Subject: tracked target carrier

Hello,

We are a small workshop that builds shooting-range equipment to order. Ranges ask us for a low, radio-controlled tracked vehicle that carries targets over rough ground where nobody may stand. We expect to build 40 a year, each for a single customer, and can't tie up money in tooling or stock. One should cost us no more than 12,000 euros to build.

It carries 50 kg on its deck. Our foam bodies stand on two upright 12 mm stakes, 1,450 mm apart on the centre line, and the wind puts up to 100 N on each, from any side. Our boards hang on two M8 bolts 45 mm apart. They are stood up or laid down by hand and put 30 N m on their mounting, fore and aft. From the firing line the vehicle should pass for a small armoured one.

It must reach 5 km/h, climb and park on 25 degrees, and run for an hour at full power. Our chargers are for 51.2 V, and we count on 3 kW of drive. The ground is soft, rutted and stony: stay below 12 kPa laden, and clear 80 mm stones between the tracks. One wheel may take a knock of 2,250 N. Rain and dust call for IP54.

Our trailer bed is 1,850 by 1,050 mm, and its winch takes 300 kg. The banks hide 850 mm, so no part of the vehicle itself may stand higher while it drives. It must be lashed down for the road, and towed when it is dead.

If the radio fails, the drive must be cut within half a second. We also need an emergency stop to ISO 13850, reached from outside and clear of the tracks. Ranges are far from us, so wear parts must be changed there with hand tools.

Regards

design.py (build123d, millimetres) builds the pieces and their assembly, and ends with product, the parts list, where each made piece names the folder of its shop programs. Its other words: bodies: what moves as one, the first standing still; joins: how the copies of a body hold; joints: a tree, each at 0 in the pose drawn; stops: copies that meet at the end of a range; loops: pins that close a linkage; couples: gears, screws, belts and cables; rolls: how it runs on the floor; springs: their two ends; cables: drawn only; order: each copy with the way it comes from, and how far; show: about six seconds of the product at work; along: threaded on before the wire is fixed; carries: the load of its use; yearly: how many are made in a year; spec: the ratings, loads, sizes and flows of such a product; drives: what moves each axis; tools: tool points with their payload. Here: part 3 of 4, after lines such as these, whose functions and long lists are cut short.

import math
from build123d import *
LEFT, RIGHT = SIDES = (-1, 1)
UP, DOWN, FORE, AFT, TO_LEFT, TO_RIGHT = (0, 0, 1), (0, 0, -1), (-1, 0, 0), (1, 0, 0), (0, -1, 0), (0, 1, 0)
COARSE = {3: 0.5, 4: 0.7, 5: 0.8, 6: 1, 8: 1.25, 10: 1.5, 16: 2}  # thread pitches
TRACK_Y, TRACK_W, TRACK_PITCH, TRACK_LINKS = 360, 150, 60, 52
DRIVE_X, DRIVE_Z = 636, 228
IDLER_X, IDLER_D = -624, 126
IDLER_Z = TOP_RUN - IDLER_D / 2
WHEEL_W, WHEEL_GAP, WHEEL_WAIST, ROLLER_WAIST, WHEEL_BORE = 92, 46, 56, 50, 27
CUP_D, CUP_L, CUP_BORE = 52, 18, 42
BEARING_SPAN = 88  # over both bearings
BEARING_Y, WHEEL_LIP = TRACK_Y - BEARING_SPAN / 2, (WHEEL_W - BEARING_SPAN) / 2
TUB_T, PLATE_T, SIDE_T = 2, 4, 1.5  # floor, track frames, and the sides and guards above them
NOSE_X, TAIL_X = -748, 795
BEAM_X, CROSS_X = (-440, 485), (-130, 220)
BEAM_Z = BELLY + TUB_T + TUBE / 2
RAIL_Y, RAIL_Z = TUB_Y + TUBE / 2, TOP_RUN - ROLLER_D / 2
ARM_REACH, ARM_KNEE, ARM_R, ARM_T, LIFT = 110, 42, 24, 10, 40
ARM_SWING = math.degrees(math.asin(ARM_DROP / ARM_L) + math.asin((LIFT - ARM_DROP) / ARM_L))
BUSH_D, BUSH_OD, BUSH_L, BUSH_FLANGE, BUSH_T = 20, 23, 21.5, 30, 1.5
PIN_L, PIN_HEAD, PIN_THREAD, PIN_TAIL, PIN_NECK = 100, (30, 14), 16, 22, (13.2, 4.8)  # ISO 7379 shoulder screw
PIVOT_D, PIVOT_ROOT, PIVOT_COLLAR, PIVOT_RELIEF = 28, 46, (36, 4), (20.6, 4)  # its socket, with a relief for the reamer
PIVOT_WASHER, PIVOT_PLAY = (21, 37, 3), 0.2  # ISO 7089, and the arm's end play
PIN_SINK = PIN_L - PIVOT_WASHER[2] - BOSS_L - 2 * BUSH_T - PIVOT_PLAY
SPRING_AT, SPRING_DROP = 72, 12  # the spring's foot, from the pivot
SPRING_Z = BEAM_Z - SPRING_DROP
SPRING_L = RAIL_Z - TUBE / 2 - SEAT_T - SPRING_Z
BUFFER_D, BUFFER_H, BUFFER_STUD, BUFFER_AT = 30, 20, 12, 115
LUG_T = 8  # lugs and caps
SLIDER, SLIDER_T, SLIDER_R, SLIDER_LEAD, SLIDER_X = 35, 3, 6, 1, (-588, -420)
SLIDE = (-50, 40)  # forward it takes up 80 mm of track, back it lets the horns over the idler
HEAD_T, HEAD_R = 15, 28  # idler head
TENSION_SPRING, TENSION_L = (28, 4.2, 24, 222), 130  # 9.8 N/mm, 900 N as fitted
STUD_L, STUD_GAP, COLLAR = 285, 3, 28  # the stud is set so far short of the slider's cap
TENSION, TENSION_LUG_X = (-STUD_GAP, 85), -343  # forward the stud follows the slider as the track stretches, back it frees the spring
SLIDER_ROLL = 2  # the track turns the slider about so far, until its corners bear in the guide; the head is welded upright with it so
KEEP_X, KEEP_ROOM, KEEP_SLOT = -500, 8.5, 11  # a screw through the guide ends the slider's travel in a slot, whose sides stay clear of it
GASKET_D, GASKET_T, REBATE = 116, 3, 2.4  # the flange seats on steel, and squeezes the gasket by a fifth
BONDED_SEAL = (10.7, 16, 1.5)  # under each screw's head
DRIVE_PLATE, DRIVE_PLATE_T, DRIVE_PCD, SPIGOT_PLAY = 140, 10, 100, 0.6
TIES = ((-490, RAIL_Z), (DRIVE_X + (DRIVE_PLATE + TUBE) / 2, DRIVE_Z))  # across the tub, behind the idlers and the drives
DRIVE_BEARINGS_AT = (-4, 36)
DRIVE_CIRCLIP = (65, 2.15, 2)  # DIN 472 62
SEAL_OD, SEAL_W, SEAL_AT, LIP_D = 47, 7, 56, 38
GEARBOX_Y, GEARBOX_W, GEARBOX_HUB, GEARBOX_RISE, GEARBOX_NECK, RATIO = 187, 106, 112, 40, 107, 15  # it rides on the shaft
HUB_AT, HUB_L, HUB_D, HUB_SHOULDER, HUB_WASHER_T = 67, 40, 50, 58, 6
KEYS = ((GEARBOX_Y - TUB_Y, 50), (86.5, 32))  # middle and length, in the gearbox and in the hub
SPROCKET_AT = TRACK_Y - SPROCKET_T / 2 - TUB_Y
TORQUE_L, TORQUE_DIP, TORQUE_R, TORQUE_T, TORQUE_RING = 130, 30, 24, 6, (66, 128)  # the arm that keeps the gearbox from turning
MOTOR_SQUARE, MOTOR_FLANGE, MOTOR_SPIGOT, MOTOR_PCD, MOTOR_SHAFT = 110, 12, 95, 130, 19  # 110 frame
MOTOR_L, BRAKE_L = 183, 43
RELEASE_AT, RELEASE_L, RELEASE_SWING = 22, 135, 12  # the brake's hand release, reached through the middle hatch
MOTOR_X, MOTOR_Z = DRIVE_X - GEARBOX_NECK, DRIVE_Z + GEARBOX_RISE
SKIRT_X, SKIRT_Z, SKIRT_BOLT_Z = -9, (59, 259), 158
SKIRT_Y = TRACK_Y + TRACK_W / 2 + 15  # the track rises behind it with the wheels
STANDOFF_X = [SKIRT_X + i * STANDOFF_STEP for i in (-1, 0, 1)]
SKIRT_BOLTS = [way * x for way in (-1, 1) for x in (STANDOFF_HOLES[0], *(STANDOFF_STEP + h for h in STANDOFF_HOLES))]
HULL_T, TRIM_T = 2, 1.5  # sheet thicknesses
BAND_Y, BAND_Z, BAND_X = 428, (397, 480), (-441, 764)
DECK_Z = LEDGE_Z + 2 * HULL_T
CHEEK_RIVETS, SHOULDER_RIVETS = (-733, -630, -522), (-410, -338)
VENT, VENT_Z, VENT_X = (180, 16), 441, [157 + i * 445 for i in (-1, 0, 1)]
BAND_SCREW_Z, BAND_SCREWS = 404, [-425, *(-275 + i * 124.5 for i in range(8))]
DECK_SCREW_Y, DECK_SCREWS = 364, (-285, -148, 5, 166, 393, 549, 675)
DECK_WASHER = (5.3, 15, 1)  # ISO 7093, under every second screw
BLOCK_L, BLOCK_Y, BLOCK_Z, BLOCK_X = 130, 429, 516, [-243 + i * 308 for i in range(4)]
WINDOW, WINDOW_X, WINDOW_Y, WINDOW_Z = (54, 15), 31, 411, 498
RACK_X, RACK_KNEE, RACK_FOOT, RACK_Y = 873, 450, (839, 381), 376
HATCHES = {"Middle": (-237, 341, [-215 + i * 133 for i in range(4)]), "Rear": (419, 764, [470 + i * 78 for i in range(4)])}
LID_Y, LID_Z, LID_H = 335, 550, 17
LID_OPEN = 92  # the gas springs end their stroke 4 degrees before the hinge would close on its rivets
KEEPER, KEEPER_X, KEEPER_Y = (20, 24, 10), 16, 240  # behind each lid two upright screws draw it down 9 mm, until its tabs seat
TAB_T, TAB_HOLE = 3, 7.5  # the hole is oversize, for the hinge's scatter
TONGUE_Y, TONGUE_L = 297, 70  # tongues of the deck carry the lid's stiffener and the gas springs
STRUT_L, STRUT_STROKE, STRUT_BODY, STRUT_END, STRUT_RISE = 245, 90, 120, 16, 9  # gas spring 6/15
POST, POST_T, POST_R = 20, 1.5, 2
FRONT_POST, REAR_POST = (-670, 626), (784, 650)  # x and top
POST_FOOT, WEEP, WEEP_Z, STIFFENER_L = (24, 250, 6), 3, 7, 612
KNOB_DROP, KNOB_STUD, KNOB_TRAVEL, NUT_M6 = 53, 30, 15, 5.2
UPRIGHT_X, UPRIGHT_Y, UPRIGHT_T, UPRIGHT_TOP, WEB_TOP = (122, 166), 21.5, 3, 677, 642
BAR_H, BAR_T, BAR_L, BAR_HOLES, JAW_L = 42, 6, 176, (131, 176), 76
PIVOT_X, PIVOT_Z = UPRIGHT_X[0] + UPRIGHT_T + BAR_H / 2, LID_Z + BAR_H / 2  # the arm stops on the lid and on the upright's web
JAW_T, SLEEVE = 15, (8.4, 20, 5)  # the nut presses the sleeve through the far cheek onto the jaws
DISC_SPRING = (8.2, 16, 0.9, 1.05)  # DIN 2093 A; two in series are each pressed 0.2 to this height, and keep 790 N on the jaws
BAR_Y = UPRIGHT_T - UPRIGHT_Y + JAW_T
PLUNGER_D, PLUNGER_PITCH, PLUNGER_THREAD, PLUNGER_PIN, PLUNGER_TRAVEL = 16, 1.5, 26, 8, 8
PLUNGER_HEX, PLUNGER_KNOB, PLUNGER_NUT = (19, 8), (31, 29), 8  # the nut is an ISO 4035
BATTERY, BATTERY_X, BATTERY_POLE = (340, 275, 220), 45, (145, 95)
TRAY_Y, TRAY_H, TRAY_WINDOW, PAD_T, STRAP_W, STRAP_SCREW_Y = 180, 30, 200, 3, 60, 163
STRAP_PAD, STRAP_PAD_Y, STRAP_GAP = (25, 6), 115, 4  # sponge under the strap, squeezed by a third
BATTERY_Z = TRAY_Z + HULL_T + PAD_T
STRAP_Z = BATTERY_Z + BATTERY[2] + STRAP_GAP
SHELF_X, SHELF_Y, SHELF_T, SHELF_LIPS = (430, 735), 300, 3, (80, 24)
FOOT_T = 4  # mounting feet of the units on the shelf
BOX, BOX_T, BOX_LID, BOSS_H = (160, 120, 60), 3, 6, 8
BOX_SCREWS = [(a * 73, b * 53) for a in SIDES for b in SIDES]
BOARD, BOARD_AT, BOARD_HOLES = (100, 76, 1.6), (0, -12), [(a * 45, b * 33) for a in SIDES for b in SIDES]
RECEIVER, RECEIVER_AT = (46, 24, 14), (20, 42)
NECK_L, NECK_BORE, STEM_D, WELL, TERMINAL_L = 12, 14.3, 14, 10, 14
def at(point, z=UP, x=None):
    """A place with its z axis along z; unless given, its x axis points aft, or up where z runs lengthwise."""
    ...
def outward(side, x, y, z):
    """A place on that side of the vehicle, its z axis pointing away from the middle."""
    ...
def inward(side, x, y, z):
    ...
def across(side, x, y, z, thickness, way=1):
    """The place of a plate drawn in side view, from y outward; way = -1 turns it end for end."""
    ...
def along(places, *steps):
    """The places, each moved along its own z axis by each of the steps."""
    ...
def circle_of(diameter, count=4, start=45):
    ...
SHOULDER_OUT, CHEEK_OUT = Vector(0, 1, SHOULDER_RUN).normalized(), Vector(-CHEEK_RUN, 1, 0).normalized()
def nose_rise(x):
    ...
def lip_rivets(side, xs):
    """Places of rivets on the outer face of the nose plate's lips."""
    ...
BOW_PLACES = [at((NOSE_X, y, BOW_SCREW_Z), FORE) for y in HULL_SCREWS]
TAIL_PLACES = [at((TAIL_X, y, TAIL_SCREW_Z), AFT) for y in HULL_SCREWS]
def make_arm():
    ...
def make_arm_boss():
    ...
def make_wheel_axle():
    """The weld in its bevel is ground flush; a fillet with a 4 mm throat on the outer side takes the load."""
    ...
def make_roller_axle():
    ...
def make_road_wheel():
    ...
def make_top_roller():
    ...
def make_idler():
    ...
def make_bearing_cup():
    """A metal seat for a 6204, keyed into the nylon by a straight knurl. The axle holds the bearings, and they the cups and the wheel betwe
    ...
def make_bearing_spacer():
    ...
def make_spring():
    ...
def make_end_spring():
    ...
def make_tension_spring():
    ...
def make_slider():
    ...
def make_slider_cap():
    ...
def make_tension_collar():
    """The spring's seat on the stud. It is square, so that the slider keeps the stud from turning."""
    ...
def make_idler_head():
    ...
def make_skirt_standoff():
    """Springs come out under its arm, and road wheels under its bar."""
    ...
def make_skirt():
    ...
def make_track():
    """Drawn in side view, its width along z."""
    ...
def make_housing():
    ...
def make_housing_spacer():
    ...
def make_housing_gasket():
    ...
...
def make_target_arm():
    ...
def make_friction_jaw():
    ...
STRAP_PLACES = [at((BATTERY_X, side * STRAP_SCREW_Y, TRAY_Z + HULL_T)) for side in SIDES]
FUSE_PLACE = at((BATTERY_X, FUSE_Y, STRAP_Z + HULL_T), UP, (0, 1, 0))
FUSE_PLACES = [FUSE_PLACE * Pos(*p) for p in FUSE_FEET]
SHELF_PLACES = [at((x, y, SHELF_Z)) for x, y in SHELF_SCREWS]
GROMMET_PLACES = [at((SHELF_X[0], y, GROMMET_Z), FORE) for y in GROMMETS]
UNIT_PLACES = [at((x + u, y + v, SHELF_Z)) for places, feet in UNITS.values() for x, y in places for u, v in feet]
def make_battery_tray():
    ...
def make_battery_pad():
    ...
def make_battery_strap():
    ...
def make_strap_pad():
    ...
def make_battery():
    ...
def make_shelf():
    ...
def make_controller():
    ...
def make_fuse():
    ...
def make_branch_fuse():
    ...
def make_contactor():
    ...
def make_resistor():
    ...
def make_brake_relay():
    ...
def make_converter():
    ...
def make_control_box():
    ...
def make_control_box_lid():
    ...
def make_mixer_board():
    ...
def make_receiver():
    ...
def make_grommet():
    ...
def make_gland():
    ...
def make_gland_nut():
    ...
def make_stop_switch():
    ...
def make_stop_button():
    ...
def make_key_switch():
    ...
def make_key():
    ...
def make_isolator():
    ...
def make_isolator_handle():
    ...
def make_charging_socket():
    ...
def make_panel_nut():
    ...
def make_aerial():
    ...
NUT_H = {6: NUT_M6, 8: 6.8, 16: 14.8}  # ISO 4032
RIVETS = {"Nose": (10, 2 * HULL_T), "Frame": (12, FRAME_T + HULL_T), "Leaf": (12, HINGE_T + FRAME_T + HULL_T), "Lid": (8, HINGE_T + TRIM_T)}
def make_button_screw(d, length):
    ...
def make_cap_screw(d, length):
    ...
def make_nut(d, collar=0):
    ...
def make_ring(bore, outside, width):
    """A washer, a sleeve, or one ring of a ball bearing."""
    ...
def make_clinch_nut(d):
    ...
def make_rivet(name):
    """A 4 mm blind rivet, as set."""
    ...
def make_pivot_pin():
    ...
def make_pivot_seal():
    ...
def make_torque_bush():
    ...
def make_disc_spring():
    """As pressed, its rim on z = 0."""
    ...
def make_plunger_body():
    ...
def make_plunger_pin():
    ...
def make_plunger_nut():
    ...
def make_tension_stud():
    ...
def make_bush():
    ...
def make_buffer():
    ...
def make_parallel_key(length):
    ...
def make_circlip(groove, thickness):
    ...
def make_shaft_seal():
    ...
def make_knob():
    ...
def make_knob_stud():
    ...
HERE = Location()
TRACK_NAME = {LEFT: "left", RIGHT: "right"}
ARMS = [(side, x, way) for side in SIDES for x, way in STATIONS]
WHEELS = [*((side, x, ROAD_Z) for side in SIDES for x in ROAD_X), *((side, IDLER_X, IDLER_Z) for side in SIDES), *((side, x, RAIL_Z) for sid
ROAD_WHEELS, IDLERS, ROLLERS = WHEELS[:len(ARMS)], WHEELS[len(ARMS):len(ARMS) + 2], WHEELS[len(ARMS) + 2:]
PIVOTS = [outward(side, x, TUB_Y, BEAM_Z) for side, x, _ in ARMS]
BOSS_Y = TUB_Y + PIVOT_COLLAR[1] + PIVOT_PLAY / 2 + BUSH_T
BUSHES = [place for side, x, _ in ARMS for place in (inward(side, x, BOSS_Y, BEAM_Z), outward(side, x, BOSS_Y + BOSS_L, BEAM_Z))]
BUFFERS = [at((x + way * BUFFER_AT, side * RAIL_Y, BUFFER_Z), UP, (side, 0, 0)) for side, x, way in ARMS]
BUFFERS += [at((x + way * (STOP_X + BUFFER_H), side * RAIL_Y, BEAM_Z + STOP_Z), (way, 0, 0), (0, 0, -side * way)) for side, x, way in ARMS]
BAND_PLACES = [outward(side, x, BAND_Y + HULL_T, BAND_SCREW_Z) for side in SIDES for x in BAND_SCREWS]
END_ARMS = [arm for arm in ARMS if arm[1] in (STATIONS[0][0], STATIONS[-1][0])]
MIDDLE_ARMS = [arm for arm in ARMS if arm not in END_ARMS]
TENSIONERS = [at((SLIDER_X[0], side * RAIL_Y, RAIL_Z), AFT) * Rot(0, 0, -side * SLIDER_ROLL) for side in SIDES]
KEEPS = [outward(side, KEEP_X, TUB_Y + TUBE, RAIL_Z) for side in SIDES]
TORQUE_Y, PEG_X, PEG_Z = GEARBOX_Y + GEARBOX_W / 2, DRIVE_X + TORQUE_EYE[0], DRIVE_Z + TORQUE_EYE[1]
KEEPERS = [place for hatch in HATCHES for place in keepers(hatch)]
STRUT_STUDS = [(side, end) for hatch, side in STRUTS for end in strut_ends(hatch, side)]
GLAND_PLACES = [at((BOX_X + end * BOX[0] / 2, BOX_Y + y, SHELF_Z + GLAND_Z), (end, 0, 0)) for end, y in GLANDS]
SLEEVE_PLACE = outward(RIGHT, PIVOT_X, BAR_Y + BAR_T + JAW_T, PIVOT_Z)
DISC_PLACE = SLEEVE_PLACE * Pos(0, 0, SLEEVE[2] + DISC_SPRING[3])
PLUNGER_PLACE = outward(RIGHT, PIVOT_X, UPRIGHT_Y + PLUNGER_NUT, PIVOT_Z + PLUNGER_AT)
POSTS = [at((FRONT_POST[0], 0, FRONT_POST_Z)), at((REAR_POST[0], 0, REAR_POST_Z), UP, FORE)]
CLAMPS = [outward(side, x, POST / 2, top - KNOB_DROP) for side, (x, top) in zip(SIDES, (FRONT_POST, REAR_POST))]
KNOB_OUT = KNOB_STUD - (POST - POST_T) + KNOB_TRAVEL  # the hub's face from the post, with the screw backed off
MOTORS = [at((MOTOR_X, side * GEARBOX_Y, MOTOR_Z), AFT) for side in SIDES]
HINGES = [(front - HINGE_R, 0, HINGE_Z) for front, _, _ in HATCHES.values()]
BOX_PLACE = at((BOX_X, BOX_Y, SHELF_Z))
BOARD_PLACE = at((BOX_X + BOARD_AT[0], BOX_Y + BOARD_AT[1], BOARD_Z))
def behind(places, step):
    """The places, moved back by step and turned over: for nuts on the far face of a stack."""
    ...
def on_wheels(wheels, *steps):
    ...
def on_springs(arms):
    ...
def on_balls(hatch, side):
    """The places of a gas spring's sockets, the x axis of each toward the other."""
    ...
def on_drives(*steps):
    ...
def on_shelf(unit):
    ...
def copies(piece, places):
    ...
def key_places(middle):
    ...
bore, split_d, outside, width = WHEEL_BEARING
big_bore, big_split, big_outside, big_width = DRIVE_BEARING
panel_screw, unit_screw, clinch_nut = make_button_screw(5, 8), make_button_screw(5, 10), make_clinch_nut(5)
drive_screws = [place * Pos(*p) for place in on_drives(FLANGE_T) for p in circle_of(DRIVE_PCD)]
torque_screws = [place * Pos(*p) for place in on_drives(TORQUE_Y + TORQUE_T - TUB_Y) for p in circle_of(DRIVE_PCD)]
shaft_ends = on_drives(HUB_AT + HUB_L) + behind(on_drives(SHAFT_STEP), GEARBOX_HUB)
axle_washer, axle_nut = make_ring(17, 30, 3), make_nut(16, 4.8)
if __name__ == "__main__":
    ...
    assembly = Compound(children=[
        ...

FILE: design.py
        *copies(make_arm(), [across(side, x, RAIL_Y - ARM_T / 2, BEAM_Z, ARM_T, way) for side, x, way in ARMS]),  # Arm
        *copies(make_arm_boss(), [outward(side, x, BOSS_Y, BEAM_Z) for side, x, _ in ARMS]),  # Arm boss
        *copies(make_bush(), BUSHES),  # Bush
        *copies(make_pivot_seal(), along(BUSHES, (BUSH_T + PIVOT_PLAY / 2) / 2)),  # Pivot seal
        *copies(make_ring(*PIVOT_WASHER), along(PIVOTS, PIVOT_COLLAR[1] - PIN_SINK + PIN_L - PIVOT_WASHER[2])),  # Pivot washer
        *copies(make_pivot_pin(), along(PIVOTS, PIVOT_COLLAR[1] - PIN_SINK)),  # Pivot pin
        *copies(make_spring(), on_springs(MIDDLE_ARMS)),  # Spring
        *copies(make_end_spring(), on_springs(END_ARMS)),  # End spring
        *copies(make_buffer(), behind(BUFFERS, 0)),  # Buffer
        *copies(make_wheel_axle(), on_wheels(ROAD_WHEELS + IDLERS, 0)),  # Wheel axle
        *copies(make_roller_axle(), on_wheels(ROLLERS, 0)),  # Roller axle
        *copies(make_road_wheel(), on_wheels(ROAD_WHEELS, -WHEEL_LIP)),  # Road wheel
        *copies(make_idler(), on_wheels(IDLERS, -WHEEL_LIP)),  # Idler
        *copies(make_top_roller(), on_wheels(ROLLERS, -WHEEL_LIP)),  # Top roller
        *copies(make_ring(bore, split_d, width), on_wheels(WHEELS, 0, BEARING_SPAN - width)),  # Wheel inner ring
        *copies(make_ring(split_d + 0.1, outside, width), on_wheels(WHEELS, 0, BEARING_SPAN - width)),  # Wheel outer ring
        *copies(make_bearing_spacer(), on_wheels(WHEELS, width)),  # Bearing spacer
        *copies(make_bearing_cup(), [cup for place in on_wheels(WHEELS, CUP_L - WHEEL_LIP) for cup in (*behind([place], 0), *along([place], WHEEL_W - 2 * CUP_L))]),  # Bearing cup
        *copies(axle_washer, on_wheels(ROAD_WHEELS + IDLERS, BEARING_SPAN)),  # Axle washer
        *copies(axle_nut, on_wheels(ROAD_WHEELS + IDLERS, BEARING_SPAN + 3)),  # Axle nut
        *copies(axle_washer, on_wheels(ROLLERS, BEARING_SPAN)),  # Roller washer
        *copies(axle_nut, on_wheels(ROLLERS, BEARING_SPAN + 3)),  # Roller nut
        *copies(make_slider(), [outward(side, 0, RAIL_Y, RAIL_Z) * Rot(-side * SLIDER_ROLL, 0, 0) for side in SIDES]),  # Slider
        *copies(make_slider_cap(), along(TENSIONERS, -LUG_T)),  # Slider cap
        *copies(make_idler_head(), [across(side, IDLER_X, RAIL_Y - HEAD_T / 2, IDLER_Z, HEAD_T) for side in SIDES]),  # Idler head
        *copies(make_tension_spring(), TENSIONERS),  # Tension spring
        *copies(make_tension_collar(), along(TENSIONERS, TENSION_L)),  # Tension collar
        *copies(make_tension_stud(), behind(TENSIONERS, -STUD_GAP)),  # Tension stud
        *copies(make_nut(16), along([at((TENSION_LUG_X, side * RAIL_Y, RAIL_Z), AFT) for side in SIDES], -NUT_H[16], LUG_T)),  # Tension nut
        *copies(make_cap_screw(8, 12), along(KEEPS, NUT_H[8])),  # Guide screw
        *copies(make_track(), [across(side, 0, TRACK_Y, 0, 0) for side in SIDES]),  # Track
        *copies(make_housing_gasket(), on_drives(REBATE - GASKET_T)),  # Housing gasket
        *copies(make_housing(), on_drives(0)),  # Housing
        *copies(make_ring(*BONDED_SEAL), drive_screws),  # Sealing washer
        *copies(make_cap_screw(10, 25), along(drive_screws, BONDED_SEAL[2])),  # Drive screw
        *copies(make_drive_shaft(), on_drives(0)),  # Drive shaft
        *copies(make_ring(big_bore, big_split, big_width), on_drives(*DRIVE_BEARINGS_AT)),  # Drive inner ring
        *copies(make_ring(big_split + 0.1, big_outside, big_width), on_drives(*DRIVE_BEARINGS_AT)),  # Drive outer ring
        *copies(make_housing_spacer(), on_drives(DRIVE_BEARINGS_AT[0] + big_width)),  # Housing spacer
        *copies(make_circlip(*DRIVE_CIRCLIP[::2]), on_drives(DRIVE_BEARINGS_AT[0] - DRIVE_CIRCLIP[2])),  # Circlip
        *copies(make_shaft_seal(), on_drives(SEAL_AT)),  # Shaft seal
        *copies(make_parallel_key(KEYS[0][1]), key_places(KEYS[0][0])),  # Gearbox key
        *copies(make_parallel_key(KEYS[1][1]), key_places(KEYS[1][0])),  # Hub key
        *copies(make_sprocket_hub(), on_drives(HUB_AT)),  # Sprocket hub
        *copies(make_sprocket(), on_drives(SPROCKET_AT)),  # Sprocket
        *copies(make_hub_washer(), shaft_ends),  # Hub washer
        *copies(make_cap_screw(10, 25), along(shaft_ends, HUB_WASHER_T)),  # Hub screw
        *copies(make_gearbox_case(), [at((DRIVE_X, side * GEARBOX_Y, DRIVE_Z)) for side in SIDES]),  # Gearbox case
        *copies(make_gearbox_output(), [at((DRIVE_X, side * GEARBOX_Y, DRIVE_Z)) for side in SIDES]),  # Gearbox output
        *copies(make_gearbox_input(), MOTORS),  # Gearbox input
        *copies(make_torque_arm(), [across(side, DRIVE_X, TORQUE_Y, DRIVE_Z, TORQUE_T) for side in SIDES]),  # Torque arm
        *copies(make_torque_bush(), [outward(side, PEG_X, TORQUE_Y + TORQUE_T, PEG_Z) for side in SIDES]),  # Torque bush
        *copies(make_button_screw(10, 25), torque_screws),  # Torque screw
        *copies(make_motor_stator(), MOTORS),  # Motor stator
        *copies(make_motor_rotor(), MOTORS),  # Motor rotor
        *copies(make_brake_coil(), along(MOTORS, -MOTOR_L)),  # Brake coil
        *copies(make_brake_disc(), along(MOTORS, -MOTOR_L)),  # Brake disc
        *copies(make_brake_lever(), along(MOTORS, -MOTOR_L - RELEASE_AT)),  # Brake lever
        *copies(make_cap_screw(8, 25), [place * Pos(*p) for place in behind(MOTORS, MOTOR_FLANGE) for p in circle_of(MOTOR_PCD)]),  # Motor screw
        *copies(make_skirt_standoff(), [at((x, 0, 0), UP, (side, 0, 0)) for side in SIDES for x in STANDOFF_X]),  # Skirt standoff
        *copies(make_skirt(), [across(side, SKIRT_X, SKIRT_Y, 0, TRIM_T) for side in SIDES]),  # Skirt
        *copies(make_button_screw(8, 10), [outward(side, SKIRT_X + x, SKIRT_Y + TRIM_T, SKIRT_BOLT_Z) for side in SIDES for x in SKIRT_BOLTS]),  # Skirt screw
        HERE * make_left_shell(),  # Left shell-1
        HERE * make_right_shell(),  # Right shell-1
        HERE * make_left_cheek(),  # Left cheek-1
        HERE * make_right_cheek(),  # Right cheek-1
        HERE * make_tail_plate(),  # Tail plate-1
        *copies(make_shoulder_block(), [at((x, 0, 0), UP, (side, 0, 0)) for side in SIDES for x in BLOCK_X]),  # Shoulder block
        *copies(make_block_insert(), [outward(side, x + way * WINDOW_X, BLOCK_Y, WINDOW_Z) for side in SIDES for x in BLOCK_X for way in SIDES]),  # Block insert
        *copies(make_vent_filter(), [inward(side, x, BAND_Y, VENT_Z) for side in SIDES for x in VENT_X]),  # Vent filter
        *copies(make_button_screw(4, 8), BAND_PLACES),  # Band screw
        *copies(make_clinch_nut(4), behind(BAND_PLACES, HULL_T + SIDE_T)),  # Band nut
        *copies(panel_screw, along(BOW_PLACES + TAIL_PLACES, HULL_T)),  # Hull screw
        *copies(clinch_nut, behind(BOW_PLACES + TAIL_PLACES, TUB_T)),  # Hull nut
        HERE * make_deck(),  # Deck-1
        *copies(panel_screw, [place for place in DECK_PLACES if place not in WASHER_PLACES] + STERN_PLACES + along(LAP_PLACES, HULL_T)),  # Deck screw
        *copies(make_ring(*DECK_WASHER), WASHER_PLACES),  # Deck washer
        *copies(unit_screw, along(WASHER_PLACES, DECK_WASHER[2])),  # Bright screw
        *copies(clinch_nut, behind(DECK_PLACES + STERN_PLACES + FOOT_PLACES, 2 * HULL_T) + behind(LAP_PLACES, HULL_T)),  # Deck nut
        HERE * make_nose_plate(),  # Nose plate-1
        HERE * make_nose_hatch(),  # Nose hatch-1

        *copies(make_rivet("Nose"), [place for side in SIDES for place in lip_rivets(side, CHEEK_RIVETS + SHOULDER_RIVETS)]),  # Nose rivet
        HERE * make_rack(),  # Rack-1
        *copies(make_rack_side(), [across(side, 0, RACK_Y, 0, HULL_T) for side in SIDES]),  # Rack side
        *copies(panel_screw, along(RACK_PLACES, 2 * HULL_T)),  # Rack screw
        *copies(clinch_nut, behind(RACK_PLACES, 0)),  # Rack nut
        HERE * make_middle_frame(),  # Middle frame-1
        HERE * make_rear_frame(),  # Rear frame-1
        HERE * make_middle_seal(),  # Middle seal-1
        HERE * make_rear_seal(),  # Rear seal-1
        HERE * make_middle_lid(),  # Middle lid-1
        HERE * make_rear_lid(),  # Rear lid-1
        *copies(make_hinge_fixed_leaf(), [at(point, (0, -1, 0)) for point in HINGES]),  # Fixed leaf
        *copies(make_hinge_moving_leaf(), [at(point, (0, 1, 0), DOWN) for point in HINGES]),  # Moving leaf
        *copies(make_rivet("Frame"), [place for hatch in HATCHES for place in frame_rivets(hatch)]),  # Frame rivet
        *copies(make_rivet("Leaf"), [place for hatch in HATCHES for place in leaf_rivets(hatch)]),  # Leaf rivet
        *copies(make_rivet("Lid"), [place for hatch in HATCHES for place in lid_rivets(hatch)]),  # Lid rivet
        *copies(make_lid_keeper(), along(KEEPERS, -KEEPER[2])),  # Lid keeper
        *copies(make_lid_tab(), KEEPERS),  # Lid tab
        *copies(make_button_screw(6, 12), along(KEEPERS, TAB_T)),  # Lid screw
        *copies(make_strut_lug(), [across(side, end.X, TONGUE_Y, end.Z, LUG_T) for side, end in STRUT_STUDS]),  # Strut lug
        *copies(make_ball_stud(), [inward(side, end.X, TONGUE_Y, end.Z) for side, end in STRUT_STUDS]),  # Ball stud
        *copies(make_strut_tube(), [on_balls(*strut)[0] for strut in STRUTS]),  # Gas spring tube
        *copies(make_strut_rod(), [on_balls(*strut)[1] for strut in STRUTS]),  # Gas spring rod
        *copies(make_stiffener(), [at((PIVOT_X, 0, LID_Z - TRIM_T - POST / 2), UP, (0, 1, 0)),
                                   *along([at(POSTS[0].position, (-nose_rise(NOSE_X), 0, 1), (0, 1, 0))], -HULL_T - POST / 2)]),  # Stiffener
        at((REAR_POST[0], 0, DECK_Z)) * make_post_foot(),  # Post foot-1
        *copies(make_button_screw(5, 12), along(FOOT_PLACES, POST_FOOT[2])),  # Foot screw
        POSTS[0] * make_front_post(),  # Front post-1
        POSTS[1] * make_rear_post(),  # Rear post-1
        *copies(make_nut(6), CLAMPS),  # Post nut
        *copies(make_knob(), along(CLAMPS, KNOB_OUT)),  # Star knob
        *copies(make_knob_stud(), along(CLAMPS, KNOB_OUT)),  # Knob stud
        HERE * make_upright(),  # Upright-1
        across(RIGHT, PIVOT_X, BAR_Y, PIVOT_Z, BAR_T) * make_target_arm(),  # Target arm-1
        *copies(make_friction_jaw(), [across(RIGHT, PIVOT_X, y, PIVOT_Z, JAW_T) for y in (BAR_Y - JAW_T, BAR_Y + BAR_T)]),  # Friction jaw
        outward(LEFT, PIVOT_X, UPRIGHT_Y, PIVOT_Z) * make_button_screw(8, 60),  # Target screw-1
        SLEEVE_PLACE * make_ring(*SLEEVE),  # Target sleeve-1
        *copies(make_disc_spring(), [*behind([DISC_PLACE], 0), DISC_PLACE]),  # Disc spring
        DISC_PLACE * Pos(0, 0, DISC_SPRING[3]) * make_nut(8, 2.4),  # Target nut-1
        PLUNGER_PLACE * Pos(0, 0, -PLUNGER_NUT) * make_plunger_nut(),  # Plunger nut-1
        PLUNGER_PLACE * make_plunger_body(),  # Plunger body-1
        PLUNGER_PLACE * make_plunger_pin(),  # Plunger pin-1
        HERE * make_battery_tray(),  # Battery tray-1
        at((BATTERY_X, 0, BATTERY_Z - PAD_T)) * make_battery_pad(),  # Battery pad-1
        at((BATTERY_X, 0, BATTERY_Z)) * make_battery(),  # Battery-1
        HERE * make_battery_strap(),  # Battery strap-1
        *copies(make_strap_pad(), [at((BATTERY_X, side * STRAP_PAD_Y, STRAP_Z)) for side in SIDES]),  # Strap pad
        FUSE_PLACE * make_fuse(),  # Fuse-1
        *copies(panel_screw, along(FUSE_PLACES, FOOT_T)),  # Fuse screw
        *copies(clinch_nut, behind(FUSE_PLACES, HULL_T)),  # Fuse nut
        *copies(make_button_screw(6, 10), along(STRAP_PLACES, HULL_T)),  # Strap screw
        *copies(make_clinch_nut(6), behind(STRAP_PLACES, HULL_T)),  # Strap nut
        HERE * make_shelf(),  # Shelf-1
        *copies(unit_screw, SHELF_PLACES + along(UNIT_PLACES, FOOT_T)),  # Shelf screw
        *copies(clinch_nut, behind(SHELF_PLACES, SHELF_T + SIDE_T) + behind(UNIT_PLACES, SHELF_T)),  # Shelf nut
        *copies(make_grommet(), GROMMET_PLACES),  # Grommet
        *copies(make_controller(), on_shelf("Controller")),  # Controller
        *copies(make_branch_fuse(), on_shelf("Branch fuse")),  # Branch fuse
        *copies(make_contactor(), on_shelf("Contactor")),  # Contactor
        *copies(make_resistor(), on_shelf("Resistor")),  # Resistor
        *copies(make_brake_relay(), on_shelf("Brake relay")),  # Brake relay
        *copies(make_converter(), on_shelf("Converter")),  # Converter
        BOX_PLACE * make_control_box(),  # Control box-1
        BOX_PLACE * Pos(0, 0, BOX[2]) * make_control_box_lid(),  # Box lid-1
        *copies(make_button_screw(4, 16), [BOX_PLACE * Pos(*p, BOX[2] + BOX_LID) for p in BOX_SCREWS]),  # Box screw
        *copies(make_gland(), GLAND_PLACES),  # Gland
        *copies(make_gland_nut(), behind(GLAND_PLACES, BOX_T)),  # Gland nut
        BOARD_PLACE * make_mixer_board(),  # Mixer board-1
        *copies(make_cap_screw(3, 8), [BOARD_PLACE * Pos(*p, BOARD[2]) for p in BOARD_HOLES]),  # Board screw
        BOX_PLACE * Pos(*RECEIVER_AT, BOX_T) * make_receiver(),  # Receiver-1
        HERE * make_stop_stand(),  # Stop stand-1
        SWITCH["Stop"] * make_stop_plate(),  # Stop plate-1
        SWITCH["Stop"] * make_stop_switch(),  # Stop switch-1
        SWITCH["Stop"] * make_stop_button(),  # Stop button-1
        SWITCH["Key"] * make_key_switch(),  # Key switch-1
        SWITCH["Key"] * make_key(),  # Key-1
        SWITCH["Isolator"] * make_isolator(),  # Isolator-1
        SWITCH["Isolator"] * make_isolator_handle(),  # Isolator handle-1
        SWITCH["Socket"] * make_charging_socket(),  # Charging socket-1
        *copies(make_panel_nut(), SWITCH.values()),  # Panel nut
        AERIAL_PLACE * make_aerial(),  # Aerial-1
        *copies(make_nut(6), behind([AERIAL_PLACE], 2 * HULL_T)),  # Aerial nut
    ])


# ---------------------------------------------------------------- the product

SAND, BLACK = "#dccb82 paint", "#1c1c1c paint"
STEEL, S355 = "mild steel S235", "structural steel S355"


def made(name, material=STEEL, finish=SAND, **more):
    return {name: {"folder": name.lower().replace(" ", "_"), "material": material, "finish": finish, **more}}


def bought(name, sold_as, material=None, finish=None, grams=None, **more):
    words = {"bought": sold_as, "material": material, "finish": finish, "grams": grams, **more}
    return {name: {word: value for word, value in words.items() if value is not None}}


def thread(d, start, end, male=False, pitch=None):
    """A thread between two points, or two heights on the z axis."""
    start, end = ([0, 0, p] if isinstance(p, (int, float)) else list(p) for p in (start, end))
    return {"male": male, "d": d, "pitch": pitch or COARSE[d], "from": start, "to": end}


def named(piece, numbers):
    """Copies by number; a single number n gives 1 to n."""
    return [f"{piece}-{n}" for n in (range(1, numbers + 1) if isinstance(numbers, int) else numbers)]


def share(piece, index, each):
    """The copies of a piece that belong to the assembly with that index, counted from 1."""
    return named(piece, range((index - 1) * each + 1, index * each + 1))


def put(names, way=None, travel=60, **more):
    return {"put": [names] if isinstance(names, str) else names, **({"from": list(way), "travel": travel} if way else {}), **more}


def group(name, *steps):
    return {"group": name, "steps": list(steps)}


def z_of(place):
    return tuple(Plane(place).z_dir)


GEARBOX = "right-angle hypoid gearbox 15:1, size 63, 25 mm hollow shaft, shaft-mounted, 150 N m"
MOTOR = "brushless brake motor 48 V 1.5 kW 3000 rpm, frame 110, Hall sensors, 12 N m spring brake with latching hand release"
HINGE = "piano hinge 32 x 1, 660 long, steel, holes every 60"
GAS_SPRING = "gas spring 6/15 with ball sockets on M6 studs, 245 long, stroke 90, 120 N"
LID_SEAL = "hollow EPDM sponge bulb seal, 15 wide, 24 high before it is squeezed, wall 1.5, 0.06 N a mm of length at a quarter of squeeze"
KNOB = "star knob 32, M6x30 stud, DIN 6336"
STOP = "rear-mounted emergency stop switch M22, low latching 40 mm head, NC, 10 A, IP65"
KEY = "rear-mounted key switch M22, off and on, 10 A, IP65"
ISOLATOR = "battery isolator switch 60 V 200 A"
ENCLOSURE = "flanged ABS enclosure 160 x 120 x 66, IP65"
PLUNGER = "index plunger M16x1.5, pin 8, travel 8, with rest position"
BEARING_6204 = "sealed ball bearing 6204-2RS C3 20 x 47 x 14, greased for life"
BEARING_6206 = "ball bearing 6206-2RS 30 x 62 x 16"
PANEL_THREAD = [thread(22, -TUB_T, NECK_L, True, 1.5)]

pieces = {}
for entry in (
    *(made(name) for name in ("Tub floor", "Tub side", "Left guard", "Right guard", "Beam", "Cross member", "Drive plate", "Battery tray", "Skirt", "Left shell", "Right shell",
                              "Left cheek", "Right cheek", "Tail plate", "Shoulder block", "Deck", "Nose plate", "Nose hatch", "Rack", "Rack side", "Middle frame", "Rear frame",
                              "Middle lid", "Rear lid", "Stiffener", "Front post", "Rear post", "Upright", "Target arm", "Tie", "Post foot", "Lid keeper", "Lid tab",
                              "Strut lug", "Torque peg", "Stop stand")),
    made("Stop plate", STEEL, "#f2b800 paint"),
    *(made(name, STEEL, BLACK) for name in ("Rail", "Guide", "Buffer lug", "Tension lug", "Spring seat", "Slider", "Slider cap", "Idler head", "Battery strap", "Skirt standoff",
                                            "Torque arm")),
    *(made(name, S355, BLACK) for name in ("Track frame", "Pivot socket", "Arm", "Arm boss", "Wheel axle", "Roller axle", "Sprocket hub")),
    *(made(name, "PA6", "black plastic") for name in ("Road wheel", "Idler", "Top roller")),
    made("Sprocket", "wear steel 450 HB", BLACK),
    *(made(name, "spring steel", BLACK) for name in ("Spring", "End spring", "Tension spring")),
    *(made(name, STEEL, "zinc steel") for name in ("Bearing spacer", "Housing spacer", "Hub washer", "Tension collar")),
    made("Housing", "aluminium 6061-T6", BLACK),
    made("Bearing cup", "aluminium 6061-T6", "aluminium"),
    made("Drive shaft", "steel C45", "steel"),
    made("Housing gasket", "rubber NBR", "black rubber"),
    made("Battery pad", "rubber EPDM", "black rubber"),
    made("Vent filter", "foam", "black foam"),
    made("Block insert", "acrylic", "#a9a98c plastic"),
    made("Friction jaw", "acetal (POM)", "#2c2c28 plastic"),
    made("Shelf", "aluminium 5052-H32", "aluminium"),
    made("Mixer board", "FR4", "green"),
    bought("Track", "rubber track belt 150 x 60 x 52, steel cords and cores", "rubber", "black rubber", 13000),
    bought("Gearbox case", GEARBOX, "aluminium", "#3c5a82 paint", 3400, threads=[
        *(thread(10, (x, side * GEARBOX_W / 2, z), (x, side * (GEARBOX_W / 2 - 21), z)) for side in SIDES for x, z in circle_of(DRIVE_PCD)),
        *(thread(8, (-GEARBOX_NECK, y, GEARBOX_RISE + z), (16 - GEARBOX_NECK, y, GEARBOX_RISE + z)) for y, z in circle_of(MOTOR_PCD))]),
    bought("Gearbox output", GEARBOX, "steel", "steel", 1650),
    bought("Gearbox input", GEARBOX, "steel", "steel", 350),
    bought("Motor stator", MOTOR, "aluminium", "black paint", 4400),
    bought("Motor rotor", MOTOR, "steel", "steel", 2100),
    bought("Brake coil", MOTOR, "steel", "zinc steel", 1800),
    bought("Brake disc", MOTOR, "steel", "steel", 250),
    bought("Brake lever", MOTOR, "steel", "zinc steel", 110),
    bought("Torque bush", "flanged polyurethane bush 20 x 32 x 18, flange 38, 90 Shore A", "polyurethane rubber", "#b8401c rubber", 14),
    bought("Wheel inner ring", BEARING_6204, "bearing steel", "steel", 36),
    bought("Wheel outer ring", BEARING_6204, "bearing steel", "steel", 70),
    bought("Drive inner ring", BEARING_6206, "bearing steel", "steel", 70),
    bought("Drive outer ring", BEARING_6206, "bearing steel", "steel", 130),
    bought("Bush", "flanged composite bush 20 x 23 x 21.5, flange 30", "mild steel strip with sintered bronze and PTFE lining", "tin-plated steel", 20),
    bought("Pivot pin", "shoulder screw 20 x 100, M16, ISO 7379, 12.9", "alloy steel 12.9", "blackened steel", 346, threads=[thread(PIN_THREAD, -PIN_NECK[1], -PIN_TAIL, True)]),
    bought("Buffer", "rubber bump stop 30 x 20, 55 Shore A, M8 x 12 stud", "rubber", "black rubber", 31, threads=[thread(8, 0, -BUFFER_STUD, True)]),
    bought("Circlip", "bore circlip DIN 472 62 x 2, groove 65 x 2.15", "spring steel", "blackened spring steel", 12),
    bought("Sealing washer", "M10 bonded sealing washer, 16 x 1.5, with a nitrile lip", "steel", "zinc steel", 1),
    bought("Drain plug", "EPDM blanking plug for a 20 mm hole in 2 mm sheet", "rubber", "black rubber", 4),
    bought("Shaft seal", "rotary shaft seal 30 x 47 x 7, type AS, nbr", "rubber", "black rubber", 16),
    bought("Gearbox key", "parallel key DIN6885 A 8 x 7 x 50, steel C45", "steel C45", "bright steel", 21),
    bought("Hub key", "parallel key DIN6885 A 8 x 7 x 32, steel C45", "steel C45", "bright steel", 13),
    bought("Deck washer", "large or penny washer ISO7093 M5, 15 x 1, zinc steel", "mild steel", "zinc steel", 1.2),
    bought("Disc spring", "disc spring DIN 2093 A, 16 x 8.2 x 0.9, 1010 N", "spring steel 51CrV4", "phosphated, dark grey", 1),
    bought("Plunger body", PLUNGER, "zinc steel", "zinc steel", 35, threads=[thread(PLUNGER_D, -1, -PLUNGER_THREAD, True, PLUNGER_PITCH)]),
    bought("Plunger pin", PLUNGER, "steel pin, blackened, with a pa6 knob", "black", 35),
    bought("Target sleeve", "plain steel spacer 8.4 x 20 x 5", "steel", "zinc steel", 10),
    *(bought(f"{name} rivet", f"closed-end steel blind rivet ISO 15976 4 x {length}, set in {grip:g} mm", "steel", SAND, length / 7, set=True) for name, (length, grip) in RIVETS.items()),
    *(bought(name, size) for name, size in {
        "Pivot washer": "ISO7089 M20", "Pivot seal": "ORING 30x2", "Axle washer": "ISO7089 M16", "Axle nut": "ISO7040 M16", "Tension stud": f"ROD M16x{STUD_L}",
        "Tension nut": "ISO4032 M16", "Guide screw": "ISO4762 M8x12", "Drive screw": "ISO4762 M10x25", "Torque screw": "ISO7380 M10x25", "Motor screw": "ISO4762 M8x25",
        "Band nut": "CLINCH M4", "Hull nut": "CLINCH M5", "Deck nut": "CLINCH M5", "Rack nut": "CLINCH M5", "Shelf nut": "CLINCH M5",
        "Strap nut": "CLINCH M6", "Strap screw": "ISO7380 M6x10", "Shelf screw": "ISO7380 M5x10", "Fuse screw": "ISO7380 M5x8", "Box screw": "ISO7380 M4x16",
        "Board screw": "ISO4762 M3x8", "Fuse nut": "CLINCH M5", "Aerial nut": "ISO4032 M6"}.items()),
    *(bought(name, size, finish=SAND) for name, size in {
        "Skirt screw": "ISO7380 M8x10", "Band screw": "ISO7380 M4x8", "Hull screw": "ISO7380 M5x8", "Deck screw": "ISO7380 M5x8", "Rack screw": "ISO7380 M5x8",
        "Lid screw": "ISO7380 M6x12", "Foot screw": "ISO7380 M5x12", "Post nut": "ISO4032 M6", "Target screw": "ISO7380 M8x60", "Target nut": "ISO7040 M8",
        "Plunger nut": "ISO4035 M16x1.5"}.items()),
    bought("Bright screw", "ISO7380 M5x10", finish="zinc steel"),
    bought("Guide nut", "ISO4032 M8", finish=BLACK),
    bought("Hub screw", "ISO4762 M10x25", finish="zinc steel"),
    bought("Roller washer", "ISO7089 M16", finish="blackened steel"),
    bought("Roller nut", "ISO7040 M16", finish="blackened steel"),
    bought("Fixed leaf", HINGE, "steel", SAND, 140),
    bought("Moving leaf", HINGE, "steel", SAND, 103),
    bought("Middle seal", f"{LID_SEAL}, 2350 long", "foam", "black foam", 80),
    bought("Rear seal", f"{LID_SEAL}, 1880 long", "foam", "black foam", 64),
    bought("Strap pad", "self-adhesive EPDM sponge strip 25 x 6, 60 long", "foam", "black foam", 2),
    bought("Gas spring tube", GAS_SPRING, "steel", "black paint", 66),
    bought("Gas spring rod", GAS_SPRING, "steel", "chrome", 34),
    bought("Ball stud", GAS_SPRING, "steel", "zinc steel", 6, threads=[thread(6, 0, -10, True)]),
    bought("Star knob", KNOB, "pa6, glass-filled", "black plastic", 9),
    bought("Knob stud", KNOB, "zinc steel", "zinc steel", 10, threads=[thread(6, 0, -KNOB_STUD, True)]),
    bought("Battery", "LiFePO4 battery 51.2 V 105 Ah with protection board, thermistors and a protected charging port, IP65", "steel", "#26344a paint", 37000),
    bought("Controller", "brushless motor controller 48 V, 40 A, 80 A peak in the phases, battery current limited to 50 A, with enable input, IP66", "aluminium", "aluminium", 1300),
    bought("Fuse", "bolted fuse 80 V 125 A in its holder", "pa6", "black plastic", 120),
    bought("Branch fuse", "blade fuse 80 V 5 A in its holder", "pa6", "black plastic", 25),
    bought("Contactor", "sealed DC contactor 200 A, 12 V 4 W coil, IP67", "pa6", "grey plastic", 330),
    bought("Resistor", "aluminium-housed resistor 100 ohm 100 W", "aluminium", "gold", 110),
    bought("Brake relay", "sealed DC relay 80 V 10 A, normally open, 12 V 1 W coil, with a varistor across its load, IP67", "pa6", "black plastic", 90),
    bought("Converter", "DC-DC converter 48 V to 12 V 5 A, IP67", "aluminium", "aluminium", 220),
    bought("Control box", ENCLOSURE, "ABS", "light grey plastic", 190, threads=[
        *(thread(3, (BOARD_AT[0] + x, BOARD_AT[1] + y, BOX_T + BOSS_H), (BOARD_AT[0] + x, BOARD_AT[1] + y, BOX_T)) for x, y in BOARD_HOLES),
        *(thread(4, (*p, BOX[2]), (*p, BOX[2] - 12)) for p in BOX_SCREWS)]),
    bought("Box lid", ENCLOSURE, "ABS", "light grey plastic", 70),
    bought("Grommet", "EPDM push-in grommet, bore 14, for a 20 mm hole in 3 mm sheet", "rubber", "black rubber", 3),
    bought("Gland", "GLAND M12"),
    bought("Gland nut", "gland lock nut M12 x 1.5, 15 across flats", "brass", "nickel", 2.3, threads=[thread(12, 0, 2.8, pitch=1.5)]),
    bought("Receiver", "radio-control receiver 2.4 GHz, 5 V, whose fail-safe stops its pulses", "ABS", "black plastic", 15),
    bought("Aerial", "sealed half-wave stub aerial 2.4 GHz on an M6 bulkhead stud, with its coaxial lead", "ABS", "black plastic", 14, threads=[thread(6, 0, -12, True)]),
    bought("Stop switch", STOP, "pa6", "yellow plastic", 42, threads=PANEL_THREAD),
    bought("Stop button", STOP, "pa6", "red plastic", 14),
    bought("Key switch", KEY, "pa6", "black plastic", 32, threads=PANEL_THREAD),
    bought("Key", KEY, "zinc alloy", "chrome", 24),
    bought("Isolator", ISOLATOR, "pa6", "black plastic", 190, threads=PANEL_THREAD),
    bought("Isolator handle", ISOLATOR, "pa6", "red plastic", 14),
    bought("Charging socket", "charging socket 2-pole 60 V 30 A, keyed, IP67", "pa6", "black plastic", 35, threads=PANEL_THREAD),
    bought("Panel nut", "ring nut M22 x 1.5 for panel switches", "pa6", "grey plastic", 4, threads=[thread(22, 0, 6, pitch=1.5)]),
):
    pieces.update(entry)

bodies, joins, joints, stops, loops, couples, springs, drives = {"hull": ["Tub floor-1"]}, [], [], [], [], [], [], []
tub, upper, order = [put("Tub floor-1")], [], []
ROLL = [0, -1, 0]  # a wheel that turns this way rolls toward the nose


def join(how, first, *others):
    joins.extend([first, other, how] for other in others)


def lock(first, *screws):
    join("glue", first, *screws)  # medium-strength thread locker, which a key undoes


def caulk(first, *others):
    join("glue", first, *others)  # seam sealer, which carries nothing; it also fills the bend reliefs, which are drawn open


def joint(name, kind, on, moving, point, axis, **more):
    bodies[name] = moving
    joints.append({"name": name, "type": kind, "on": on, "moves": name, "at": list(point), "axis": list(axis), **more})


def wheel(number, name, rim, carrier, drive):
    """A twin wheel on its two bearings; returns the steps that build and fit it."""
    side, x, z = WHEELS[number - 1]
    inner, outer, spacer = share("Wheel inner ring", number, 2), share("Wheel outer ring", number, 2), f"Bearing spacer-{number}"
    kind, k = ("Roller", number - len(ROAD_WHEELS + IDLERS)) if carrier == "hull" else ("Axle", number)
    washer, nut, cups, out, back = f"{kind} washer-{k}", f"{kind} nut-{k}", share("Bearing cup", number, 2), (0, side, 0), (0, -side, 0)
    bodies[carrier] += [*inner, spacer, washer, nut]
    joint(name, "hinge", carrier, [rim, *cups, *outer], (x, side * TRACK_Y, z), ROLL)
    for cup, ring in zip(cups, outer):
        join("press", cup, rim, ring)
    couples.append({"follows": name, "drive": f"{TRACK_NAME[side]} track", "between": [rim, f"Sprocket-{drive}"], "belt": f"Track-{drive}"})
    return [group(name, put(rim), put(cups[0], back, 25), put(cups[1], out, 25), put([inner[0], outer[0]], back, 25), put(spacer, out, 90), put([inner[1], outer[1]], out, 25)),
            put(f"@{name}", out, 120), put(washer, out, 30), put(nut, out, 30)]


# The tub: MIG-welded in a jig; seams, sockets and pegs are welded all round, the tubes in stitches.
tub += [put(named("Hull nut", 3), AFT, 10), put(named("Hull nut", range(4, 7)), FORE, 10)]
join("press", "Tub floor-1", *named("Hull nut", 6))
gear = []
for n, side in enumerate(SIDES, 1):
    out, back, hand = (0, side, 0), (0, -side, 0), TRACK_NAME[side]
    wall, frame, guard, arms = f"Tub side-{n}", f"Track frame-{n}", f"{hand.title()} guard-1", range(5 * n - 4, 5 * n + 1)
    seats, shelf_nuts = named("Spring seat", [len(ARMS) + k for k in arms]), named("Shelf nut", (n, n + 2))
    standoffs, cheek = share("Skirt standoff", n, len(STANDOFF_X)), f"{hand.title()} cheek-1"
    buffers, plate, peg = [*arms, *(len(ARMS) + k for k in arms)], f"Drive plate-{n}", f"Torque peg-{n}"
    tub += [put(wall, out), put(frame, out), put(f"Beam-{n}", UP, 330), put(plate, back), put(peg, back), put(named("Pivot socket", arms), out),
            group(f"{hand} rail", put(f"Rail-{n}"), put(seats[1:], DOWN), put(share("Roller axle", n, 2), out), put(standoffs[1:], out)), put(f"@{hand} rail", out),
            group(f"{hand} guide", put(f"Guide-{n}"), put(seats[0], DOWN), put([standoffs[0], f"Guide nut-{n}"], out)), put(f"@{hand} guide", out),
            put([f"Tension lug-{n}", *named("Buffer lug", buffers)], out),
            group(f"{hand} guard", put(guard), put(share("Band nut", n, len(BAND_SCREWS)), back, 10), put(shelf_nuts, DOWN, 10)), put(f"@{hand} guard", UP)]
    join("weld", wall, "Tub floor-1", frame, guard)
    join("weld", frame, "Tub floor-1", *named("Tie", len(TIES)), *(f"{piece}-{n}" for piece in ("Beam", "Drive plate", "Rail", "Guide", "Tension lug")),
         *named("Pivot socket", arms), *named("Buffer lug", buffers))
    join("weld", plate, peg)
    join("weld", f"Beam-{n}", "Tub floor-1", *named("Pivot socket", arms), *named("Cross member", len(CROSS_X)))
    join("weld", f"Rail-{n}", *seats[1:], *share("Roller axle", n, 2), *standoffs[1:])
    join("weld", f"Guide-{n}", seats[0], standoffs[0], f"Guide nut-{n}")
    join("press", guard, *share("Band nut", n, len(BAND_SCREWS)), *shelf_nuts)

    # The drive: the shaft runs in its own bearings. The geared motor is slid onto it and hangs there, and its torque arm goes onto the peg.
    shaft, housing, case, stator, rotor = (f"{piece}-{n}" for piece in ("Drive shaft", "Housing", "Gearbox case", "Motor stator", "Motor rotor"))
    inner, outer, keys = share("Drive inner ring", n, 2), share("Drive outer ring", n, 2), [f"Gearbox key-{n}", f"Hub key-{n}"]
    hub, sprocket, output, pinion = (f"{piece}-{n}" for piece in ("Sprocket hub", "Sprocket", "Gearbox output", "Gearbox input"))
    washers, screws, coil, lever = named("Hub washer", (n, n + 2)), named("Hub screw", (n, n + 2)), f"Brake coil-{n}", f"Brake lever-{n}"
    joint(f"{hand} track", "hinge", "hull", [shaft, *inner, *keys, hub, sprocket, output, *washers, *screws], (DRIVE_X, side * TRACK_Y, DRIVE_Z), ROLL)
    joint(f"{hand} rotor", "hinge", "hull", [rotor, pinion, f"Brake disc-{n}"], (MOTOR_X, side * GEARBOX_Y, MOTOR_Z), AFT)
    joint(f"{hand} brake release", "hinge", "hull", [lever], (MOTOR_X - MOTOR_L - RELEASE_AT, side * GEARBOX_Y, MOTOR_Z), ROLL, range=[0, RELEASE_SWING], holds_by=[coil, lever])
    couples.append({"follows": f"{hand} rotor", "drive": f"{hand} track", "ratio": RATIO, "between": [pinion, output], "unit": True})
    # The controller's 50 A from the battery give the peak up to two thirds of that speed.
    drives.append({"joint": f"{hand} track", "by": [stator, rotor], "rated": 65, "peak": 130, "speed": 1280, "brake": True})
    join("press", shaft, *inner)
    join("press", housing, f"Shaft seal-{n}")
    join("snap", housing, f"Circlip-{n}")
    join("weld", hub, sprocket)
    join("press", f"Torque bush-{n}", f"Torque arm-{n}", peg)
    lock(shaft, *screws)
    lock(plate, *share("Drive screw", n, 4))
    lock(case, *share("Torque screw", n, 4), *share("Motor screw", n, 4))
    gear += [group(f"{hand} geared motor", put([case, output, pinion]), put([stator, rotor, coil, lever, f"Brake disc-{n}"], FORE), put(share("Motor screw", n, 4), FORE, 30),
                   put(f"Torque arm-{n}", out, 20), put([f"Torque bush-{n}", *share("Torque screw", n, 4)], out, 30)),
             group(f"{hand} shaft", put(shaft), put([inner[0], outer[0]], back, 110), put(f"Housing spacer-{n}", out, 100), put([inner[1], outer[1]], out, 80)),
             group(f"{hand} cartridge", put(housing), put(f"Shaft seal-{n}", back, 80), put(f"@{hand} shaft", back, 130), put(f"Circlip-{n}", back, 90), put(keys, AFT, 12),
                   put(f"Housing gasket-{n}", back, 20)),
             group(f"{hand} sprocket", put(hub), put(sprocket, out, 40)),
             put(f"@{hand} cartridge", out, 150), put(share("Sealing washer", n, 4), out, 10), put(share("Drive screw", n, 4), out, 50),
             put(f"@{hand} geared motor", path=[[0, -side * (GEARBOX_HUB + 4), 0], [0, 0, 300]]), put(washers[1], back, 10), put(screws[1], back, 30),
             put(f"@{hand} sprocket", out, 50), put(washers[0], out, 10), put(screws[0], out, 30), *(put(f"Buffer-{k}", Vector(z_of(BUFFERS[k - 1])) * -1, 14) for k in buffers)]

    # Five sprung arms, each between two rubber buffers, on a greased pin that can be changed. An arm is jacked up against its spring until the pin goes in;
    for k in arms:
        _, x, way = station = ARMS[k - 1]
        spring = f"End spring-{END_ARMS.index(station) + 1}" if station in END_ARMS else f"Spring-{MIDDLE_ARMS.index(station) + 1}"
        name, arm, boss, axle, seat, bushes = f"{hand} arm {k - arms[0] + 1}", f"Arm-{k}", f"Arm boss-{k}", f"Wheel axle-{k}", f"Spring seat-{k}", share("Bush", k, 2)
        seals, pin, washer = share("Pivot seal", k, 2), f"Pivot pin-{k}", f"Pivot washer-{k}"
        joint(name, "hinge", "hull", [arm, boss, axle, seat, *bushes, *seals], (x, side * RAIL_Y, BEAM_Z), (0, -way, 0), range=[0, round(ARM_SWING, 2)])
        stops += [{"joint": name, "at": angle, "between": [arm, f"Buffer-{number}"]} for angle, number in ((0, len(ARMS) + k), (round(ARM_SWING, 2), k))]
        springs.append({"copy": spring, **{end: [body, [x + way * SPRING_AT, side * RAIL_Y, z]] for end, body, z in (("from", name, SPRING_Z), ("to", "hull", SPRING_Z + SPRING_L))}})
        join("weld", arm, boss, axle, seat)
        join("press", boss, *bushes)
        lock(f"Pivot socket-{k}", pin)  # this seals the tub too
        for number in (k, len(ARMS) + k):
            lock(f"Buffer lug-{number}", f"Buffer-{number}")
        gear += [group(name, put(arm), put(boss, out, 70), put(axle, out, 30), put(seat, UP, 20), put(bushes[0], back, 25), put(bushes[1], out, 25),
                       put(seals[0], back, 5), put(seals[1], out, 5)),
                 put(f"@{name}", out, 50), put(washer, out, 10), put(pin, out, 130), put(spring, out, 50),
                 *wheel(k, f"{hand} wheel {k - arms[0] + 1}", f"Road wheel-{k}", name, n)]

    # The tensioner: two nuts at the lug push the stud, its collar pushes the spring, and that the slider and the idler against the track.
    slider, cap, head, collar, stud, keep = (f"{piece}-{n}" for piece in ("Slider", "Slider cap", "Idler head", "Tension collar", "Tension stud", "Guide screw"))
    axle, nuts, spring = f"Wheel axle-{len(ARMS) + n}", share("Tension nut", n, 2), f"Tension spring-{n}"
    slide, push, turn, turns = f"{hand} tensioner", f"{hand} tension stud", f"{hand} tension nuts", [360 * mm / COARSE[16] for mm in TENSION]
    joint(turn, "hinge", "hull", nuts, (TENSION_LUG_X, side * RAIL_Y, RAIL_Z), FORE, range=turns, holds_by=[nuts[0], f"Tension lug-{n}"])
    joint(push, "slide", "hull", [stud, collar], (TENSION_LUG_X, side * RAIL_Y, RAIL_Z), AFT, range=list(TENSION))
    joint(slide, "slide", "hull", [slider, cap, head, axle], (KEEP_X, side * RAIL_Y, RAIL_Z), AFT, range=list(SLIDE), after={turn: 360 * SLIDE[1] / COARSE[16]}, holds_by="load")
    couples += [{"follows": push, "drive": turn, "ratio": COARSE[16] / 360, "between": [stud, nut]} for nut in nuts]
    stops += [{"joint": turn, "at": turns[0], "between": [stud, cap]}, *({"joint": slide, "at": mm, "between": [slider, keep]} for mm in SLIDE)]
    springs.append({"copy": spring, "from": [slide, [SLIDER_X[0], side * RAIL_Y, RAIL_Z]], "to": [push, [SLIDER_X[0] + TENSION_L, side * RAIL_Y, RAIL_Z]]})
    join("weld", head, cap, axle)
    join("weld", cap, slider)
    lock(collar, stud)
    lock(f"Guide nut-{n}", keep)
    gear += [group(push, put(stud), put(collar, FORE, 150)), group(slide, put(slider), put(cap, FORE, 20), put(head, FORE, 20), put(axle, out, 50)),
             put(nuts, out, 40), put(f"@{push}", FORE, 290), put(spring, FORE, 150), put(f"@{slide}", FORE, 180), put(keep, out, 20),
             *wheel(len(ARMS) + n, f"{hand} idler", f"Idler-{n}", slide, n)]
    for k in (1, 2):
        gear += wheel(len(ARMS) + 2 * n + k, f"{hand} roller {k}", f"Top roller-{2 * n - 2 + k}", "hull", n)
    gear += [put(f"Track-{n}", out, 170)]
    for standoff, screws in zip(standoffs, ((2, 3), (1, 4), (5, 6))):
        lock(standoff, *named("Skirt screw", [(n - 1) * len(SKIRT_BOLTS) + k for k in screws]))

    # The upper hull: its panels meet at their inner edges, for outside corner welds.
    shell, blocks, nuts = f"{hand.title()} shell-1", share("Shoulder block", n, len(BLOCK_X)), share("Deck nut", n, len(DECK_SCREWS))
    upper += [group(f"{hand} flank", put(shell), put(nuts, DOWN, 10), put(cheek, out), put(blocks, UP)), put(f"@{hand} flank", out)]
    join("weld", shell, "Tail plate-1", cheek, *blocks)
    join("press", shell, *nuts)
    join("glue", shell, *share("Vent filter", n, len(VENT_X)))
    caulk(shell, guard, "Deck-1", "Nose plate-1")
    caulk(cheek, guard, "Nose plate-1")
    caulk("Tail plate-1", guard, wall)
    caulk("Nose plate-1", guard)  # the bead runs on over the tub side, which meets the nose plate only at an edge and is left out of the joins

tub += [put(named("Cross member", len(CROSS_X)) + named("Tie", len(TIES)), UP, 330), group("tray", put("Battery tray-1"), put(named("Strap nut", 2), DOWN, 10)), put("@tray", UP, 330)]
join("weld", "Battery tray-1", *named("Cross member", len(CROSS_X)))
join("press", "Battery tray-1", *named("Strap nut", 2))

stern_nuts = range(len(DECK_PLACES) + 1, len(DECK_PLACES + STERN_PLACES + FOOT_PLACES) + 1)
lap_nuts = range(stern_nuts.stop, stern_nuts.stop + len(LAP_PLACES))
upper = [put("Tail plate-1"), put(named("Deck nut", stern_nuts), DOWN, 6), put(named("Rack nut", len(RACK_PLACES)), FORE, 10), *upper,
         put("Stop stand-1", UP), put("Stop plate-1", UP)]
for n, side in enumerate(SIDES, 1):
    upper += [put(share("Vent filter", n, len(VENT_X)), (0, -side, 0), 20), put(share("Block insert", n, 2 * len(BLOCK_X)), (0, side, 0), 10)]
upper += [put(["Key switch-1", "Key-1"], -SHOULDER_OUT, 45), put("Panel nut-3", SHOULDER_OUT, 50),
          put("Stop switch-1", DOWN, 130), put("Panel nut-4", UP, 50), put("Stop button-1", UP, 20)]

for k in range(1, 2 * len(BLOCK_X) + 1):
    join("glue", f"Shoulder block-{k}", *share("Block insert", k, 2))
join("press", "Tail plate-1", *named("Deck nut", stern_nuts), *named("Rack nut", len(RACK_PLACES)))
join("press", "Deck-1", *named("Deck nut", lap_nuts))
join("weld", "Post foot-1", "Rear post-1")
join("weld", "Stop stand-1", "Right shell-1", "Stop plate-1")
join("weld", "Nose plate-1", "Nose hatch-1", "Front post-1", "Stiffener-2")
join("weld", "Rack-1", *named("Rack side", 2))
join("weld", "Middle lid-1", "Upright-1", "Stiffener-1")
join("weld", "Upright-1", "Plunger nut-1")
caulk("Deck-1", "Tail plate-1", "Nose plate-1")
caulk("Tub floor-1", "Tail plate-1", "Nose plate-1")

# The hatches: two screws draw each lid down on its bulb seal, and gas springs hold it open.
bracket = ["Upright-1", "Stiffener-1", *named("Friction jaw", 2), "Target screw-1", "Target sleeve-1", *named("Disc spring", 2), "Target nut-1", "Plunger nut-1", "Plunger body-1"]
bracket_steps = [put("Stiffener-1", DOWN, 30), put("Upright-1", UP), put("Plunger nut-1", TO_RIGHT, 20), put(named("Friction jaw", 2), AFT), put("Target arm-1", AFT),
                 put("Target screw-1", TO_LEFT), *(put(copy, TO_RIGHT, 25) for copy in ("Target sleeve-1", *named("Disc spring", 2), "Target nut-1")),
                 put(["Plunger body-1", "Plunger pin-1"], TO_RIGHT, 40)]
deck_fittings = named("Lid keeper", len(KEEPERS)), named("Strut lug", range(2, len(STRUT_STUDS) + 1, 2))
deck = [put("Deck-1"), put(named("Deck nut", lap_nuts), DOWN, 10), put(deck_fittings[0], UP, 20), put(deck_fittings[1], DOWN, 20)]
join("weld", "Deck-1", *deck_fittings[0], *deck_fittings[1])
unscrewed = {}
for n, hatch in enumerate(HATCHES, 1):
    name, cover, frame, extra = f"{hatch.lower()} hatch", f"{hatch} lid-1", f"{hatch} frame-1", hatch == "Middle"
    rivets, screws, tabs = share("Lid rivet", n, len(lid_rivets(hatch))), share("Lid screw", n, 2), share("Lid tab", n, 2)
    struts = [k for k, strut in enumerate(STRUTS, 1) if strut[0] == hatch]
    lugs, studs = (named(piece, [2 * k - 1 for k in struts]) for piece in ("Strut lug", "Ball stud"))
    taken_out = {f"{name} screw {k}": 360 * KEEPER[2] / COARSE[6] for k in (1, 2)}
    unscrewed |= taken_out
    joint(name, "hinge", "hull", [cover, f"Moving leaf-{n}", *rivets, *tabs, *lugs, *studs, *bracket * extra], HINGES[n - 1], (0, -1, 0), range=[0, LID_OPEN],
          after=taken_out, holds_by=[f"Gas spring tube-{struts[0]}", f"Gas spring rod-{struts[0]}"])
    for (screw_name, turns), screw, place in zip(taken_out.items(), screws, keepers(hatch)):
        joint(screw_name, "screw", "hull", [screw], place.position, UP, pitch=COARSE[6], range=[0, turns], comes_out=True)
    join("weld", cover, *lugs, *tabs)
    join("glue", frame, f"{hatch} seal-1")
    caulk("Deck-1", frame)
    deck += [put(frame, UP), put(share("Frame rivet", n, len(frame_rivets(hatch))), UP, 15), put(f"{hatch} seal-1", UP),
             group(name, put(cover), put(lugs, DOWN, 20), put(tabs, AFT, 20), *bracket_steps * extra, put([f"Fixed leaf-{n}", f"Moving leaf-{n}"], FORE, 20), put(rivets, FORE, 15)),
             put(f"@{name}", UP, 45), put(share("Leaf rivet", n, len(leaf_rivets(hatch))), UP, 15), put(screws, UP, 15)]
    for k in struts:
        side, tube, rod = STRUTS[k - 1][1], f"Gas spring tube-{k}", f"Gas spring rod-{k}"
        strut, (upper_ball, lower_ball) = f"{name} {TRACK_NAME[side]}", (place.position for place in on_balls(hatch, side))
        joint(f"{strut} tube", "hinge", name, [tube], upper_ball, (0, 1, 0))  # a ball joint that swings in one plane
        joint(f"{strut} rod", "slide", f"{strut} tube", [rod], lower_ball, (lower_ball - upper_ball).normalized(),
              range=[round(length - (lower_ball - upper_ball).length, 2) for length in (STRUT_L - STRUT_STROKE, STRUT_L)])
        loops.append({"between": [f"{strut} rod", "hull"], "at": list(lower_ball), "axis": [0, 1, 0]})
        stops.append({"joint": name, "at": LID_OPEN, "between": [rod, tube]})
        deck += [put([tube, rod, *share("Ball stud", k, 2)], (0, -side, 0), 15)]

# The target arm: the jaws' friction steadies it, and the plunger's pin drops into it when it stands upright against the web.
joint("target lock", "slide", "middle hatch", ["Plunger pin-1"], PLUNGER_PLACE.position, TO_RIGHT, range=[0, PLUNGER_TRAVEL])
joint("target arm", "hinge", "middle hatch", ["Target arm-1"], (PIVOT_X, 0, PIVOT_Z), (0, -1, 0), range=[0, 90], after={"target lock": PLUNGER_TRAVEL},
      holds_by=["Friction jaw-1", "Target arm-1"])
stops += [{"joint": "target arm", "at": angle, "between": ["Target arm-1", other]} for angle, other in ((0, "Middle lid-1"), (90, "Upright-1"))]
